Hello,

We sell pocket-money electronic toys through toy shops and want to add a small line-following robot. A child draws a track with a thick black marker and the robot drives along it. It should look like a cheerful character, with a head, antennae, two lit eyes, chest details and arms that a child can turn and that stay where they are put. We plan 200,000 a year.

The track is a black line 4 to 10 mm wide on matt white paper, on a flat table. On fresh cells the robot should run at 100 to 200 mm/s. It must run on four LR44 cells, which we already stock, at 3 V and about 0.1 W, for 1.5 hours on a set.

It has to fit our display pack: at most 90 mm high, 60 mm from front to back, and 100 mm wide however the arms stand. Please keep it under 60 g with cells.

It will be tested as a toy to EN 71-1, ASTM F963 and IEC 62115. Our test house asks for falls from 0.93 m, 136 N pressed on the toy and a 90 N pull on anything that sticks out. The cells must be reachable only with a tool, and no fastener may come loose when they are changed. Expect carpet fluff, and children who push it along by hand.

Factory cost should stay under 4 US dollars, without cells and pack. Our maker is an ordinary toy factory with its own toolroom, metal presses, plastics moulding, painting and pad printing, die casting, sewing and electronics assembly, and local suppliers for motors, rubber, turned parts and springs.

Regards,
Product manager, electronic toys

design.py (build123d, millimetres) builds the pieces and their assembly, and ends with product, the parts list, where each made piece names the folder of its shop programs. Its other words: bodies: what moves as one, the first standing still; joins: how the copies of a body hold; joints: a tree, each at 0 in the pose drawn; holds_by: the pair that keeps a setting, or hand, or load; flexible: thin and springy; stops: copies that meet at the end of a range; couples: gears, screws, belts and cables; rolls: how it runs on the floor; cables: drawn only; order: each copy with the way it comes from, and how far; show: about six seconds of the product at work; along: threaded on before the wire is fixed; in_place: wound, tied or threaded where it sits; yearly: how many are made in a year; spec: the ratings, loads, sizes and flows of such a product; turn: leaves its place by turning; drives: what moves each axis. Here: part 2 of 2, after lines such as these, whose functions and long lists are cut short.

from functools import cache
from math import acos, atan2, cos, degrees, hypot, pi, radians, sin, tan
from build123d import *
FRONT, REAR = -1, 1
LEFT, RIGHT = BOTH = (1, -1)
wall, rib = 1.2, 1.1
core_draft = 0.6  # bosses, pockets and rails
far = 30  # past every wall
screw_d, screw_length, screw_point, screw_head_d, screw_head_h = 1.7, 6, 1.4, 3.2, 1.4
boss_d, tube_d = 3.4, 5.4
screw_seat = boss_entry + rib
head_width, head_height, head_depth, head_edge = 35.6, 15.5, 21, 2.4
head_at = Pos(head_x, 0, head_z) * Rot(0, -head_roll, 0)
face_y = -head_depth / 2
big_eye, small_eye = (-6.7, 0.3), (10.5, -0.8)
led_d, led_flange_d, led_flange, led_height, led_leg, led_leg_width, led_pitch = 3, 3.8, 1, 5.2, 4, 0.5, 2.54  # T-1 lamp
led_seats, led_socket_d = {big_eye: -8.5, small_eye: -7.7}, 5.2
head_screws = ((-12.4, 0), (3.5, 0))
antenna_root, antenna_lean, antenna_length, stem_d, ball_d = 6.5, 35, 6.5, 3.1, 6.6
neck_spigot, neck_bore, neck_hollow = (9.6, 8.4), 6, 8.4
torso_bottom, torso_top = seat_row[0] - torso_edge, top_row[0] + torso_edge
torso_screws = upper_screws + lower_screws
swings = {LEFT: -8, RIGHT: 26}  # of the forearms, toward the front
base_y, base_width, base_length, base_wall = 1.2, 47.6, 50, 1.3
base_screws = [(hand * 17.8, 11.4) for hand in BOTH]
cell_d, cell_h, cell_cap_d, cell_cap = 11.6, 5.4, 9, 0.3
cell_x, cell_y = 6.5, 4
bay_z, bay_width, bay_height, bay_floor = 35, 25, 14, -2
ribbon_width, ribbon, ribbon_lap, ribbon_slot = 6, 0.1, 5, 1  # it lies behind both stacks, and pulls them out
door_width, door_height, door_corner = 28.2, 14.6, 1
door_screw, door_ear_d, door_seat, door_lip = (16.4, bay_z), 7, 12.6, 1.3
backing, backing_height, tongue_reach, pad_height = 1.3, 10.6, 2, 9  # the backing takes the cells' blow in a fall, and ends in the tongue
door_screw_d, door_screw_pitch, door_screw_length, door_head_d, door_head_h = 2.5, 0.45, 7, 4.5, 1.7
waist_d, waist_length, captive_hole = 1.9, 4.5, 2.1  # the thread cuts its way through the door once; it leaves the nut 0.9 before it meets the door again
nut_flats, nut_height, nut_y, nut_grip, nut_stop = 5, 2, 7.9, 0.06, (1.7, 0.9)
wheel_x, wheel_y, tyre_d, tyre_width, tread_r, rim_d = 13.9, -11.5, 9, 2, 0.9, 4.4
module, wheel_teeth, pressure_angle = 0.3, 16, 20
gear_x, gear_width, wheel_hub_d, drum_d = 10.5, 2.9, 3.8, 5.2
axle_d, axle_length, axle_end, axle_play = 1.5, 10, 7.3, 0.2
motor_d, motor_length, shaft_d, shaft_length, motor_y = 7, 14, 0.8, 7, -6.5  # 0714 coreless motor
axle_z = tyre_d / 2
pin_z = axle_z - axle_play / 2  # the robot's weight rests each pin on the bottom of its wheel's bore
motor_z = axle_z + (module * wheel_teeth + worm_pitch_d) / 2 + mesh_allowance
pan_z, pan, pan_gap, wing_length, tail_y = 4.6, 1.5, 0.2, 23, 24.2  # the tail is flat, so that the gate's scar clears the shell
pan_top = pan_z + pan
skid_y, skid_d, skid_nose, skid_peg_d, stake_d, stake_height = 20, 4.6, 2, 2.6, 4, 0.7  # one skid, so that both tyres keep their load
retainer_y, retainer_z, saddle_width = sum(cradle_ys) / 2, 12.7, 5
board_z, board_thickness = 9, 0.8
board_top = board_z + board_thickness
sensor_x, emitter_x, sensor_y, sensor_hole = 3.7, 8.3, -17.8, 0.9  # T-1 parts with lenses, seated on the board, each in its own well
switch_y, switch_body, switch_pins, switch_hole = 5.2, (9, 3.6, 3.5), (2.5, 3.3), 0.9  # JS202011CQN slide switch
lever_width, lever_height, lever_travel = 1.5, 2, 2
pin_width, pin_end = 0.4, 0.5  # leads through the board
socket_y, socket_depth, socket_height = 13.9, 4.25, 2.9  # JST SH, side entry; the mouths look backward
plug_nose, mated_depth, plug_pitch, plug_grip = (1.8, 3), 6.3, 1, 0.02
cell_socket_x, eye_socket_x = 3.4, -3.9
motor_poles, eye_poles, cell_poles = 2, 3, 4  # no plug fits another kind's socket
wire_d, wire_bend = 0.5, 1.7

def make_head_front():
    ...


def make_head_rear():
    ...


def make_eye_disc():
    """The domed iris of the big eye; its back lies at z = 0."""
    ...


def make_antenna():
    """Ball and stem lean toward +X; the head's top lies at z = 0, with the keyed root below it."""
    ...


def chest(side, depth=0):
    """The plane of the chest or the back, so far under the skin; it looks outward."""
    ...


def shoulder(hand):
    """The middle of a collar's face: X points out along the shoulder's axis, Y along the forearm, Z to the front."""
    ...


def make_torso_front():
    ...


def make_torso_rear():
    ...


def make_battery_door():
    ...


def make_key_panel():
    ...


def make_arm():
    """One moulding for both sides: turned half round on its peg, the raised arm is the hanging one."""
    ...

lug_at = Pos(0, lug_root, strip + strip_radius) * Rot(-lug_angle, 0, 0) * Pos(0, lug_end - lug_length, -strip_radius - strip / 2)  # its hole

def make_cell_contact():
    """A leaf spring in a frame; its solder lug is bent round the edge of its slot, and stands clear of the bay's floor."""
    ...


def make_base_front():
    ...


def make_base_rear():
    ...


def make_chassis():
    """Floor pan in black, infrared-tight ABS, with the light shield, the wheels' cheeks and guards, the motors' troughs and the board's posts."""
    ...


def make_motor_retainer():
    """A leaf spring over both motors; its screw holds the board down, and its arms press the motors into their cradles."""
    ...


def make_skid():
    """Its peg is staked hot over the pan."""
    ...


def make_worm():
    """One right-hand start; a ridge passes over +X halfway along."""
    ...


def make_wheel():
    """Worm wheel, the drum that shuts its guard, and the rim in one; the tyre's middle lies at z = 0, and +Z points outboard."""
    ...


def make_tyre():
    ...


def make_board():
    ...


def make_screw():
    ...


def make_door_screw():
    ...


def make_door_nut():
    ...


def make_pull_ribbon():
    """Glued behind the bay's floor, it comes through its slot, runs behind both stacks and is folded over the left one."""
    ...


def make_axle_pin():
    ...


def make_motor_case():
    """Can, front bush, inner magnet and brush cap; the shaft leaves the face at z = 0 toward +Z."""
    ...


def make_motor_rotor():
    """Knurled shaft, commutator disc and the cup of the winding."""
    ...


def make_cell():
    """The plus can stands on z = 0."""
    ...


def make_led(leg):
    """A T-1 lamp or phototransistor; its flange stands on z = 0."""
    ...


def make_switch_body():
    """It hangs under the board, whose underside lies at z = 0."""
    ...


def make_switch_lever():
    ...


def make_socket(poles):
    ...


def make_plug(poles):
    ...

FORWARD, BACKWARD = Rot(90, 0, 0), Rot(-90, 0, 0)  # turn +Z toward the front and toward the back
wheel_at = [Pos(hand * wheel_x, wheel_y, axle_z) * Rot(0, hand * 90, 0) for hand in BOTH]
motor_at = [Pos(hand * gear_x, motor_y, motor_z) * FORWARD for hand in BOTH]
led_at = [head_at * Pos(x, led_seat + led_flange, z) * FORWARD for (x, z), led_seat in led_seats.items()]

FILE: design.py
contact_at = [Pos(hand * cell_x, bay_floor, bay_z) * Rot(0, turn, 0) * Pos(0, 0, -bay_height / 2) * Rot(-core_draft, 0, 0) for turn in (0, 180) for hand in BOTH]
socket_at = lambda x: Pos(x, socket_y, board_top + socket_height / 2) * BACKWARD
well_at = lambda x: Pos(x, sensor_y, board_z) * Rot(180, 0, 90)
screw_at = [
    *[head_at * Pos(x, screw_seat, z) * BACKWARD for x, z in head_screws],
    *[Pos(x, screw_seat, z) * BACKWARD for x, z in torso_screws],
    *[Pos(x, base_y + screw_seat, z) * BACKWARD for x, z in base_screws],
    Pos(0, sensor_y, board_top),
    Pos(0, retainer_y, board_top + rib),
]

if __name__ == "__main__":
    screw, axle_pin, cell, led, board_led = make_screw(), make_axle_pin(), make_cell(), make_led(led_leg), make_led(board_thickness + pin_end)
    motor_case, motor_rotor, motor_socket, motor_plug = make_motor_case(), make_motor_rotor(), make_socket(motor_poles), make_plug(motor_poles)
    assembly = Compound(children=[
        Pos() * make_chassis(),  # Chassis-1
        Pos(0, skid_y, pan_z) * make_skid(),  # Skid-1
        *[at * make_wheel() for at in wheel_at],  # Wheel
        *[at * make_tyre() for at in wheel_at],  # Tyre
        *[Pos(hand * axle_end, wheel_y, pin_z) * Rot(0, hand * 90, 0) * axle_pin for hand in BOTH],  # Axle pin
        *[at * motor_case for at in motor_at],  # Motor case
        *[at * motor_rotor for at in motor_at],  # Motor rotor
        *[Pos(hand * gear_x, wheel_y, motor_z) * BACKWARD * Rot(0, 0, 90) * make_worm() for hand in BOTH],  # Worm
        Pos() * make_motor_retainer(),  # Motor retainer-1
        Pos(0, 0, board_z) * make_board(),  # Board-1
        *[well_at(hand * sensor_x) * board_led for hand in BOTH],  # Line sensor
        *[well_at(hand * emitter_x) * board_led for hand in BOTH],  # Line emitter
        Pos(0, switch_y, board_z) * make_switch_body(),  # Switch body-1
        Pos(-lever_travel / 2, switch_y, board_z - switch_body[2]) * make_switch_lever(),  # Switch lever-1
        *[socket_at(hand * gear_x) * motor_socket for hand in BOTH],  # Motor socket
        *[socket_at(hand * gear_x) * motor_plug for hand in BOTH],  # Motor plug
        socket_at(cell_socket_x) * make_socket(cell_poles),  # Body socket-1
        socket_at(cell_socket_x) * make_plug(cell_poles),  # Body plug-1
        socket_at(eye_socket_x) * make_socket(eye_poles),  # Eye socket-1
        socket_at(eye_socket_x) * make_plug(eye_poles),  # Eye plug-1
        Pos() * make_base_front(),  # Base front-1
        Pos() * make_base_rear(),  # Base rear-1
        Pos() * make_torso_front(),  # Torso front-1
        Pos() * make_torso_rear(),  # Torso rear-1
        Pos() * make_key_panel(),  # Key panel-1
        Pos() * make_battery_door(),  # Battery door-1
        *[at * make_cell_contact() for at in contact_at],  # Cell contact
        Pos(0, 0, bay_z) * make_pull_ribbon(),  # Pull ribbon-1
        *[Pos(hand * cell_x, cell_y, z) * cell for hand in BOTH for z in (bay_z - cell_h, bay_z)],  # Cell
        *[shoulder(hand).location * Rot(swings[hand], 0, 0) * make_arm() for hand in BOTH],  # Arm
        Pos() * make_head_front(),  # Head front-1
        Pos() * make_head_rear(),  # Head rear-1
        head_at * Pos(big_eye[0], face_y, big_eye[1]) * FORWARD * make_eye_disc(),  # Eye disc-1
        *[at * led for at in led_at],  # Eye LED
        *[head_at * Rot(0, 0, turn) * Pos(antenna_root, 0, head_height / 2) * make_antenna() for turn in (0, 180)],  # Antenna
        *[at * screw for at in screw_at],  # Screw
        Pos(door_screw[0], door_seat, bay_z) * BACKWARD * make_door_screw(),  # Door screw-1
        Pos(door_screw[0], nut_y, bay_z) * FORWARD * make_door_nut(),  # Door nut-1
    ])


# ---------------------------------------------------------------- leads

UP, DOWN, AHEAD, BACK, OUT_LEFT, OUT_RIGHT = (0, 0, 1), (0, 0, -1), (0, -1, 0), (0, 1, 0), (1, 0, 0), (-1, 0, 0)
plug_y, plug_z = socket_y + mated_depth, board_top + socket_height / 2
lead_y, waist_lead_y = -7, -3.4  # leads run down the torso in front of the cell bay and its lugs, and then through the waist


def lead(colour, *stations):
    return {"d": wire_d, "finish": f"{colour} plastic", "through": [["frame", list(at), list(way)] for at, way in stations]}


def station(place, at, way):
    """A point and a direction of a piece, in the product's frame."""
    return tuple((place * Pos(at)).position), tuple((Location((0, 0, 0), place.orientation) * Pos(way)).position)


def pole_x(socket_x, poles, pole):
    return socket_x + ((poles + 1) / 2 - pole) * plug_pitch


def into_plug(x, z):
    """A lead that runs backward at that height turns round behind its plug."""
    r = (z - plug_z) / 2
    return ((x, plug_y, z), BACK), ((x, plug_y + abs(r), z - r), DOWN if r > 0 else UP), ((x, plug_y, plug_z), AHEAD)


def down_the_waist(x):
    """From the torso's floor, over retainer and sockets, to the pole at x."""
    z = plug_z + 2 * wire_bend
    return ((x, waist_lead_y, torso_bottom + wall), DOWN), ((x, waist_lead_y, z + wire_bend), DOWN), ((x, waist_lead_y + wire_bend, z), BACK), *into_plug(x, z)


def motor_lead(hand, pole):
    """From the brush cap, under the board, to its plug."""
    x = pole_x(hand * gear_x, motor_poles, pole)
    return lead(("red", "blue")[pole - 1], ((x, motor_y + motor_length, motor_z), BACK), *into_plug(x, motor_z))


def cell_lead(contact, pole):
    """From the hole of a lug to the body plug; the lower contacts are plus."""
    x, start = pole_x(cell_socket_x, cell_poles, pole), (contact_at[contact] * lug_at).position
    if start.Z < bay_z:
        return lead("red", station(contact_at[contact] * lug_at, (0, 0, 0), DOWN), ((x, lead_y, bay_z - bay_height / 2 - 2 * wall), DOWN), *down_the_waist(x))
    return lead("black", (tuple(start), AHEAD), ((start.X, lead_y - wall, start.Z - 2 * wire_bend), DOWN),
                ((x, lead_y - wall, bay_z - bay_height / 2), DOWN), *down_the_waist(x))


def eye_leg(eye, way):
    return eye[0] + way * led_pitch / 2, led_seats[eye] + led_flange + led_leg - led_leg_width, eye[1]


def eye_lead(way):
    """From a leg of the big eye through the neck, in front of the cell bay, to an outer pole of the eye plug."""
    x, leg, y = eye_socket_x - way * plug_pitch, eye_leg(big_eye, way), way * wire_d - 2 * wall
    in_head = [station(head_at, *s) for s in ((leg, DOWN), ((-wire_bend, y, -2 * wire_bend), OUT_LEFT))]
    neck = [((-way * wire_d, -neck_bore / 2 + 2 * wire_d, z), DOWN) for z in (torso_top + 2 * wall, torso_top - 2 * wall)]
    past_bay = [((-way * wire_d, lead_y + 2 * wall, bay_z + cell_h), DOWN), ((x, lead_y + 2 * wall, bay_z - bay_height / 2), DOWN)]
    return lead("white" if way > 0 else "green", *in_head, *neck, *past_bay, *down_the_waist(x))


def eye_link(way):
    """Joins like legs of both eyes, over the screw boss between them."""
    over = (head_screws[1][0], eye_leg(big_eye, way)[1] + way * wire_d, boss_d)
    return lead("white" if way > 0 else "green", *[station(head_at, *s) for s in ((eye_leg(big_eye, way), UP), (over, OUT_LEFT), (eye_leg(small_eye, way), DOWN))])


BLUE, LIME, BLACK = "#0a84f5 plastic", "#b4cc10 plastic", "#161618 plastic"
motor_ohms = 56
MOTOR = f"coreless DC motor 0714, 3 V, {motor_ohms} ohm, 7700 rpm idle, 0.07 mN m rated, 0.16 mN m stall, knurled shaft"
SWITCH = "slide switch JS202011CQN, 6 V 0.3 A"
HANDS = {LEFT: ("left", 1), RIGHT: ("right", 2)}
motor_rpm, motor_rated, worm_efficiency = 5000, 0.07e-3, 0.4  # switched full on, straight ahead: about 150 mm/s on the paper
motor_stall = 0.12e-3  # at the 2.4 V that the cells keep up with both motors stalled
door_hinge = chest(REAR, wall)


def made(name, material, finish, **more):
    return {name: {"folder": name.lower().replace(" ", "_"), "material": material, "finish": finish, **more}}


def put(*copies, way=None, travel=far):
    return {"put": list(copies), **({"from": list(way), "travel": travel} if way else {})}


def screws(*numbers, way=BACK):
    return put(*[f"Screw-{n}" for n in numbers], way=way, travel=far)


product = {
    "name": "Line-following toy robot",
    "yearly": 200000,
    "pieces": {
        **made("Chassis", "ABS", BLACK),
        **made("Motor retainer", "acetal (POM)", BLACK, flexible=True),
        **made("Skid", "acetal (POM)", BLACK, set=True),
        **made("Wheel", "acetal (POM)", BLACK),
        **made("Worm", "PA6", "white plastic"),
        **made("Tyre", "rubber NR", "black rubber"),
        **made("Board", "FR4", "green"),
        **made("Base front", "ABS", BLUE),
        **made("Base rear", "ABS", BLUE),
        **made("Torso front", "ABS", BLUE),
        **made("Torso rear", "ABS", BLUE),
        **made("Battery door", "ABS", BLUE),
        **made("Head front", "ABS", BLUE),
        **made("Head rear", "ABS", BLUE),
        **made("Key panel", "ABS", LIME),
        **made("Eye disc", "ABS", LIME),
        **made("Arm", "TPU", BLACK),
        **made("Antenna", "TPU", BLACK),
        **made("Cell contact", "stainless spring steel 301", "nickel", flexible=True, set=True),
        "Motor case": {"bought": MOTOR, "material": "steel", "finish": "nickel", "grams": 1.8},
        "Motor rotor": {"bought": MOTOR, "material": "steel", "finish": "copper", "grams": 0.4},
        "Line sensor": {"bought": "phototransistor T-1, lens of 50 degrees, daylight filter, 1 mA at 1 mW/cm2", "material": "epoxy", "finish": BLACK, "grams": 0.08},
        "Line emitter": {"bought": "infrared LED T-1, lens of 50 degrees, 940 nm", "material": "epoxy", "finish": "clear", "grams": 0.08},
        "Switch body": {"bought": SWITCH, "material": "steel", "finish": "nickel", "grams": 0.25},
        "Switch lever": {"bought": SWITCH, "material": "PA6", "finish": BLACK, "grams": 0.02},
        "Motor socket": {"bought": "socket JST SM02B-SRSS-TB, 1 A", "material": "PA6", "finish": "ivory plastic", "grams": 0.05},
        "Motor plug": {"bought": "plug JST SHR-02V-S, 1 A", "material": "PA6", "finish": "white plastic", "grams": 0.03},
        "Body socket": {"bought": "socket JST SM04B-SRSS-TB, 1 A", "material": "PA6", "finish": "ivory plastic", "grams": 0.08},
        "Body plug": {"bought": "plug JST SHR-04V-S, 1 A", "material": "PA6", "finish": "white plastic", "grams": 0.05},
        "Eye socket": {"bought": "socket JST SM03B-SRSS-TB, 1 A", "material": "PA6", "finish": "ivory plastic", "grams": 0.06},
        "Eye plug": {"bought": "plug JST SHR-03V-S, 1 A", "material": "PA6", "finish": "white plastic", "grams": 0.04},
        "Pull ribbon": {"bought": f"polyester ribbon, {ribbon_width} wide", "material": "fabric", "finish": "red fabric", "flexible": True},
        "Cell": {"bought": "alkaline button cell LR44 (AG13), 1.5 V 0.12 Ah", "material": "steel", "finish": "nickel", "grams": 2},
        "Eye LED": {"bought": "LED 3", "finish": "#0b5a2a plastic"},
        "Axle pin": {"bought": f"knurled pin {axle_d} x {axle_length}", "material": "steel", "finish": "nickel", "grams": 0.13},
        "Screw": {"bought": f"TAPPING {screw_d}x{screw_length}"},
        "Door screw": {"bought": f"captive screw M{door_screw_d} x {door_screw_length}, cross recess, waisted shank", "material": "steel", "finish": "zinc steel", "grams": 0.34,
                       "threads": [{"male": True, "d": door_screw_d, "pitch": door_screw_pitch, "from": [0, 0, -waist_length], "to": [0, 0, -door_screw_length]}]},
        "Door nut": {"bought": f"ISO4032 M{door_screw_d}"},
    },
    "bodies": {
        "frame": ["Chassis-1"],
        **{f"{name} wheel": [f"Wheel-{n}", f"Tyre-{n}"] for name, n in HANDS.values()},
        **{f"{name} rotor": [f"Motor rotor-{n}", f"Worm-{n}"] for name, n in HANDS.values()},
        **{f"{name} arm": [f"Arm-{n}"] for name, n in HANDS.values()},
        "lever": ["Switch lever-1"],
    },
    "joins": [
        *[[f"{a}-{n}", b.format(n), how] for n in (1, 2) for a, b, how in (
            ("Axle pin", "Chassis-1", "press"),
            ("Tyre", "Wheel-{}", "press"),  # stretched over the rim
            ("Worm", "Motor rotor-{}", "press"),
            ("Line sensor", "Board-1", "solder"),
            ("Line emitter", "Board-1", "solder"),
            ("Motor socket", "Board-1", "solder"),
            ("Motor plug", "Motor socket-{}", "press"),  # a friction lock, which a hand pulls apart
            ("Eye LED", "Head front-1", "glue"),
        )],
        *[[f"Cell contact-{n}", "Torso rear-1", "stake"] for n in (1, 2, 3, 4)],  # each lug is bent over, not upset
        ["Switch body-1", "Board-1", "solder"],
        *[[f"{name} socket-1", "Board-1", "solder"] for name in ("Body", "Eye")],
        *[[f"{name} plug-1", f"{name} socket-1", "press"] for name in ("Body", "Eye")],  # friction locks too
        ["Skid-1", "Chassis-1", "stake"],
        ["Door nut-1", "Torso rear-1", "press"],
        ["Pull ribbon-1", "Torso rear-1", "glue"],
        ["Key panel-1", "Torso front-1", "glue"],
        ["Eye disc-1", "Head front-1", "glue"],
    ],
    "joints": [
        *[{"name": f"{name} wheel", "type": "hinge", "on": "frame", "moves": f"{name} wheel", "at": [hand * wheel_x, wheel_y, axle_z], "axis": OUT_LEFT}
          for hand, (name, n) in HANDS.items()],
        *[{"name": f"{name} rotor", "type": "hinge", "on": "frame", "moves": f"{name} rotor", "at": [hand * gear_x, motor_y, motor_z], "axis": BACK}
          for hand, (name, n) in HANDS.items()],
        # the torso's screws squeeze the nubs of each soft peg, so that an arm stays where it is turned to; it turns all round
        *[{"name": f"{name} shoulder", "type": "hinge", "on": "frame", "moves": f"{name} arm", "at": shoulder(hand).origin, "axis": shoulder(hand).x_dir,
           "holds_by": [f"Arm-{n}", "Torso front-1"]} for hand, (name, n) in HANDS.items()],
        {"name": "switch", "type": "slide", "on": "frame", "moves": "lever", "at": [0, switch_y, pan_top], "axis": OUT_LEFT, "range": [0, lever_travel],
         "holds_by": ["Switch lever-1", "Switch body-1"]},
    ],
    "stops": [{"joint": "switch", "at": at, "between": ["Switch lever-1", "Switch body-1"]} for at in (0, lever_travel)],
    "couples": [{"follows": f"{name} rotor", "drive": f"{name} wheel", "ratio": wheel_teeth, "between": [f"Worm-{n}", f"Wheel-{n}"]} for name, n in HANDS.values()],
    "drives": [{"joint": f"{name} wheel", "by": [f"Motor case-{n}", f"Motor rotor-{n}"], "rated": motor_rated * wheel_teeth * worm_efficiency,
                "peak": motor_stall * wheel_teeth * worm_efficiency, "speed": round(6 * motor_rpm / wheel_teeth)} for name, n in HANDS.values()],

    "rolls": {"along": AHEAD, "wheels": [[f"{name} wheel", f"Tyre-{n}"] for name, n in HANDS.values()]},
    # Two stacks of two LR44 (3 V, 0.24 Ah together) give 36 mA mean, and 0.1 A with both motors stalled.
    #   Supply: the lower contacts (plus, red) go to poles 2 and 3 of the body plug J1, the upper ones (minus, black) to poles 1 and 4.
    #     Each stack has its own pole of the slide switch SW1, the stop for both drives, and its own Schottky diode, D3 or D4,
    #     so that no stack feeds the other when one is flat or put in the wrong way. A shorted stack gives 0.5 A, which the leads bear: no fuse.
    #   Motor rail, 2.6 V on new cells and 2 V on spent ones. Each motor takes 13 mA straight ahead, 22 mA in a bend and 43 mA stalled:
    #     U1 switches it full on or off by MOSFET Q1 or Q2 (5 A); red and blue leads go to J2 and J3 (1 A).
    #   Logic rail, 3.3 V and 6 mA, from the step-up converter U2, L1, D7, which works down to 0.9 V on the motor rail:
    #     Emitters D5 and D6, on the board, are pulsed by U1 with 10 mA each, and it subtracts the unlit reading.
    #     Each side's highest reading (0.5 V or more) is kept as its white. Over 0.6 of it runs the motor on that side; less stops it.
    #     Eyes, in parallel behind R10, 3 mA: green and white leads from poles 1 and 3 of the eye plug J4. There is no brake and no encoder.
    "cables": [*[cell_lead(contact, pole) for contact, pole in enumerate((2, 3, 1, 4))], *map(eye_lead, BOTH), *map(eye_link, BOTH),
               *[motor_lead(hand, pole) for hand in BOTH for pole in (1, 2)]],
    "order": [
        {"group": "head", "steps": [
            put("Head front-1"),
            put("Eye disc-1", way=AHEAD),
            put("Eye LED-1", "Eye LED-2", way=BACK),
            put("Antenna-1", "Antenna-2", way=BACK),
            put("Head rear-1", way=BACK),
            screws(1, 2),
        ]},
        # head and back each come with their leads soldered on and a plug of their own; the leads are laid in the open neck and waist
        {"group": "back", "steps": [
            put("Torso rear-1"),
            put("Door nut-1", way=AHEAD),
            put(*[f"Cell contact-{n}" for n in (1, 2, 3, 4)], way=BACK),
            {"put": ["Pull ribbon-1"], "in_place": "threaded"},
        ]},
        {"group": "body", "steps": [
            put("Torso front-1"),
            put("Key panel-1", way=AHEAD),
            put("@head", way=BACK),
            put("Arm-1", "Arm-2", way=BACK),
            put("@back", way=BACK),
            screws(3, 4, 5, 6),
        ]},
        {"group": "board", "steps": [
            put("Board-1"),
            put("Motor socket-1", "Motor socket-2", "Body socket-1", "Eye socket-1", way=UP),
            put("Line sensor-1", "Line sensor-2", "Line emitter-1", "Line emitter-2", way=DOWN),
            put("Switch body-1", "Switch lever-1", way=DOWN),
        ]},
        *[{"group": f"{name} wheel", "steps": [put(f"Wheel-{n}"), put(f"Tyre-{n}", way=(hand, 0, 0))]} for hand, (name, n) in HANDS.items()],
        *[{"group": f"{name} motor", "steps": [put(f"Motor case-{n}", f"Motor rotor-{n}"), put(f"Worm-{n}", way=AHEAD)]} for name, n in HANDS.values()],
        put("Chassis-1"),
        put("Skid-1", way=DOWN),
        put("@left wheel", way=UP),
        put("Axle pin-1", way=OUT_LEFT),
        put("@right wheel", way=UP),
        put("Axle pin-2", way=OUT_RIGHT),
        put("@left motor", way=UP),
        put("@right motor", way=UP),
        put("@board", way=UP),
        put("Motor retainer-1", way=UP),
        screws(9, 10, way=UP),
        put("Motor plug-1", "Motor plug-2", way=BACK),
        put("Base front-1", way=AHEAD, travel=2 * far),
        # the body trails its two plugs; they go in from behind once it stands in the front shell
        put("@body", way=BACK, travel=2 * far),
        put("Body plug-1", "Eye plug-1", way=BACK),
        put("Base rear-1", way=BACK),
        screws(7, 8),
        put("Cell-1", "Cell-3", way=BACK),
        put("Cell-2", "Cell-4", way=BACK),
        {"put": ["Battery door-1"], "turn": {"at": door_hinge.origin - Vector(door_width / 2, 0, 0), "axis": door_hinge.x_dir.cross(door_hinge.z_dir), "angle": 12},
         "path": [[2 * tongue_reach, tongue_reach / 2, 0], [0, far, 0]]},
        put("Door screw-1", way=BACK),
    ],
    "show": [
        {"move": {"left shoulder": 40, "right shoulder": 150}, "seconds": 1},
        {"move": {"switch": lever_travel}, "seconds": 0.3},
        {"light": True, "seconds": 0.3},
        {"move": {"roll": 150}, "seconds": 1.1, "steady": True},
        {"move": {"roll": 400}, "seconds": 1.8, "steady": True},
        {"move": {"left shoulder": 0, "right shoulder": 0}, "seconds": 1},
    ],
    "spec": {"grams": 41, "size": [None, None, 80], "volts": 3, "watts": 0.1, "run_hours": 1.5, "use": "toy"},
}
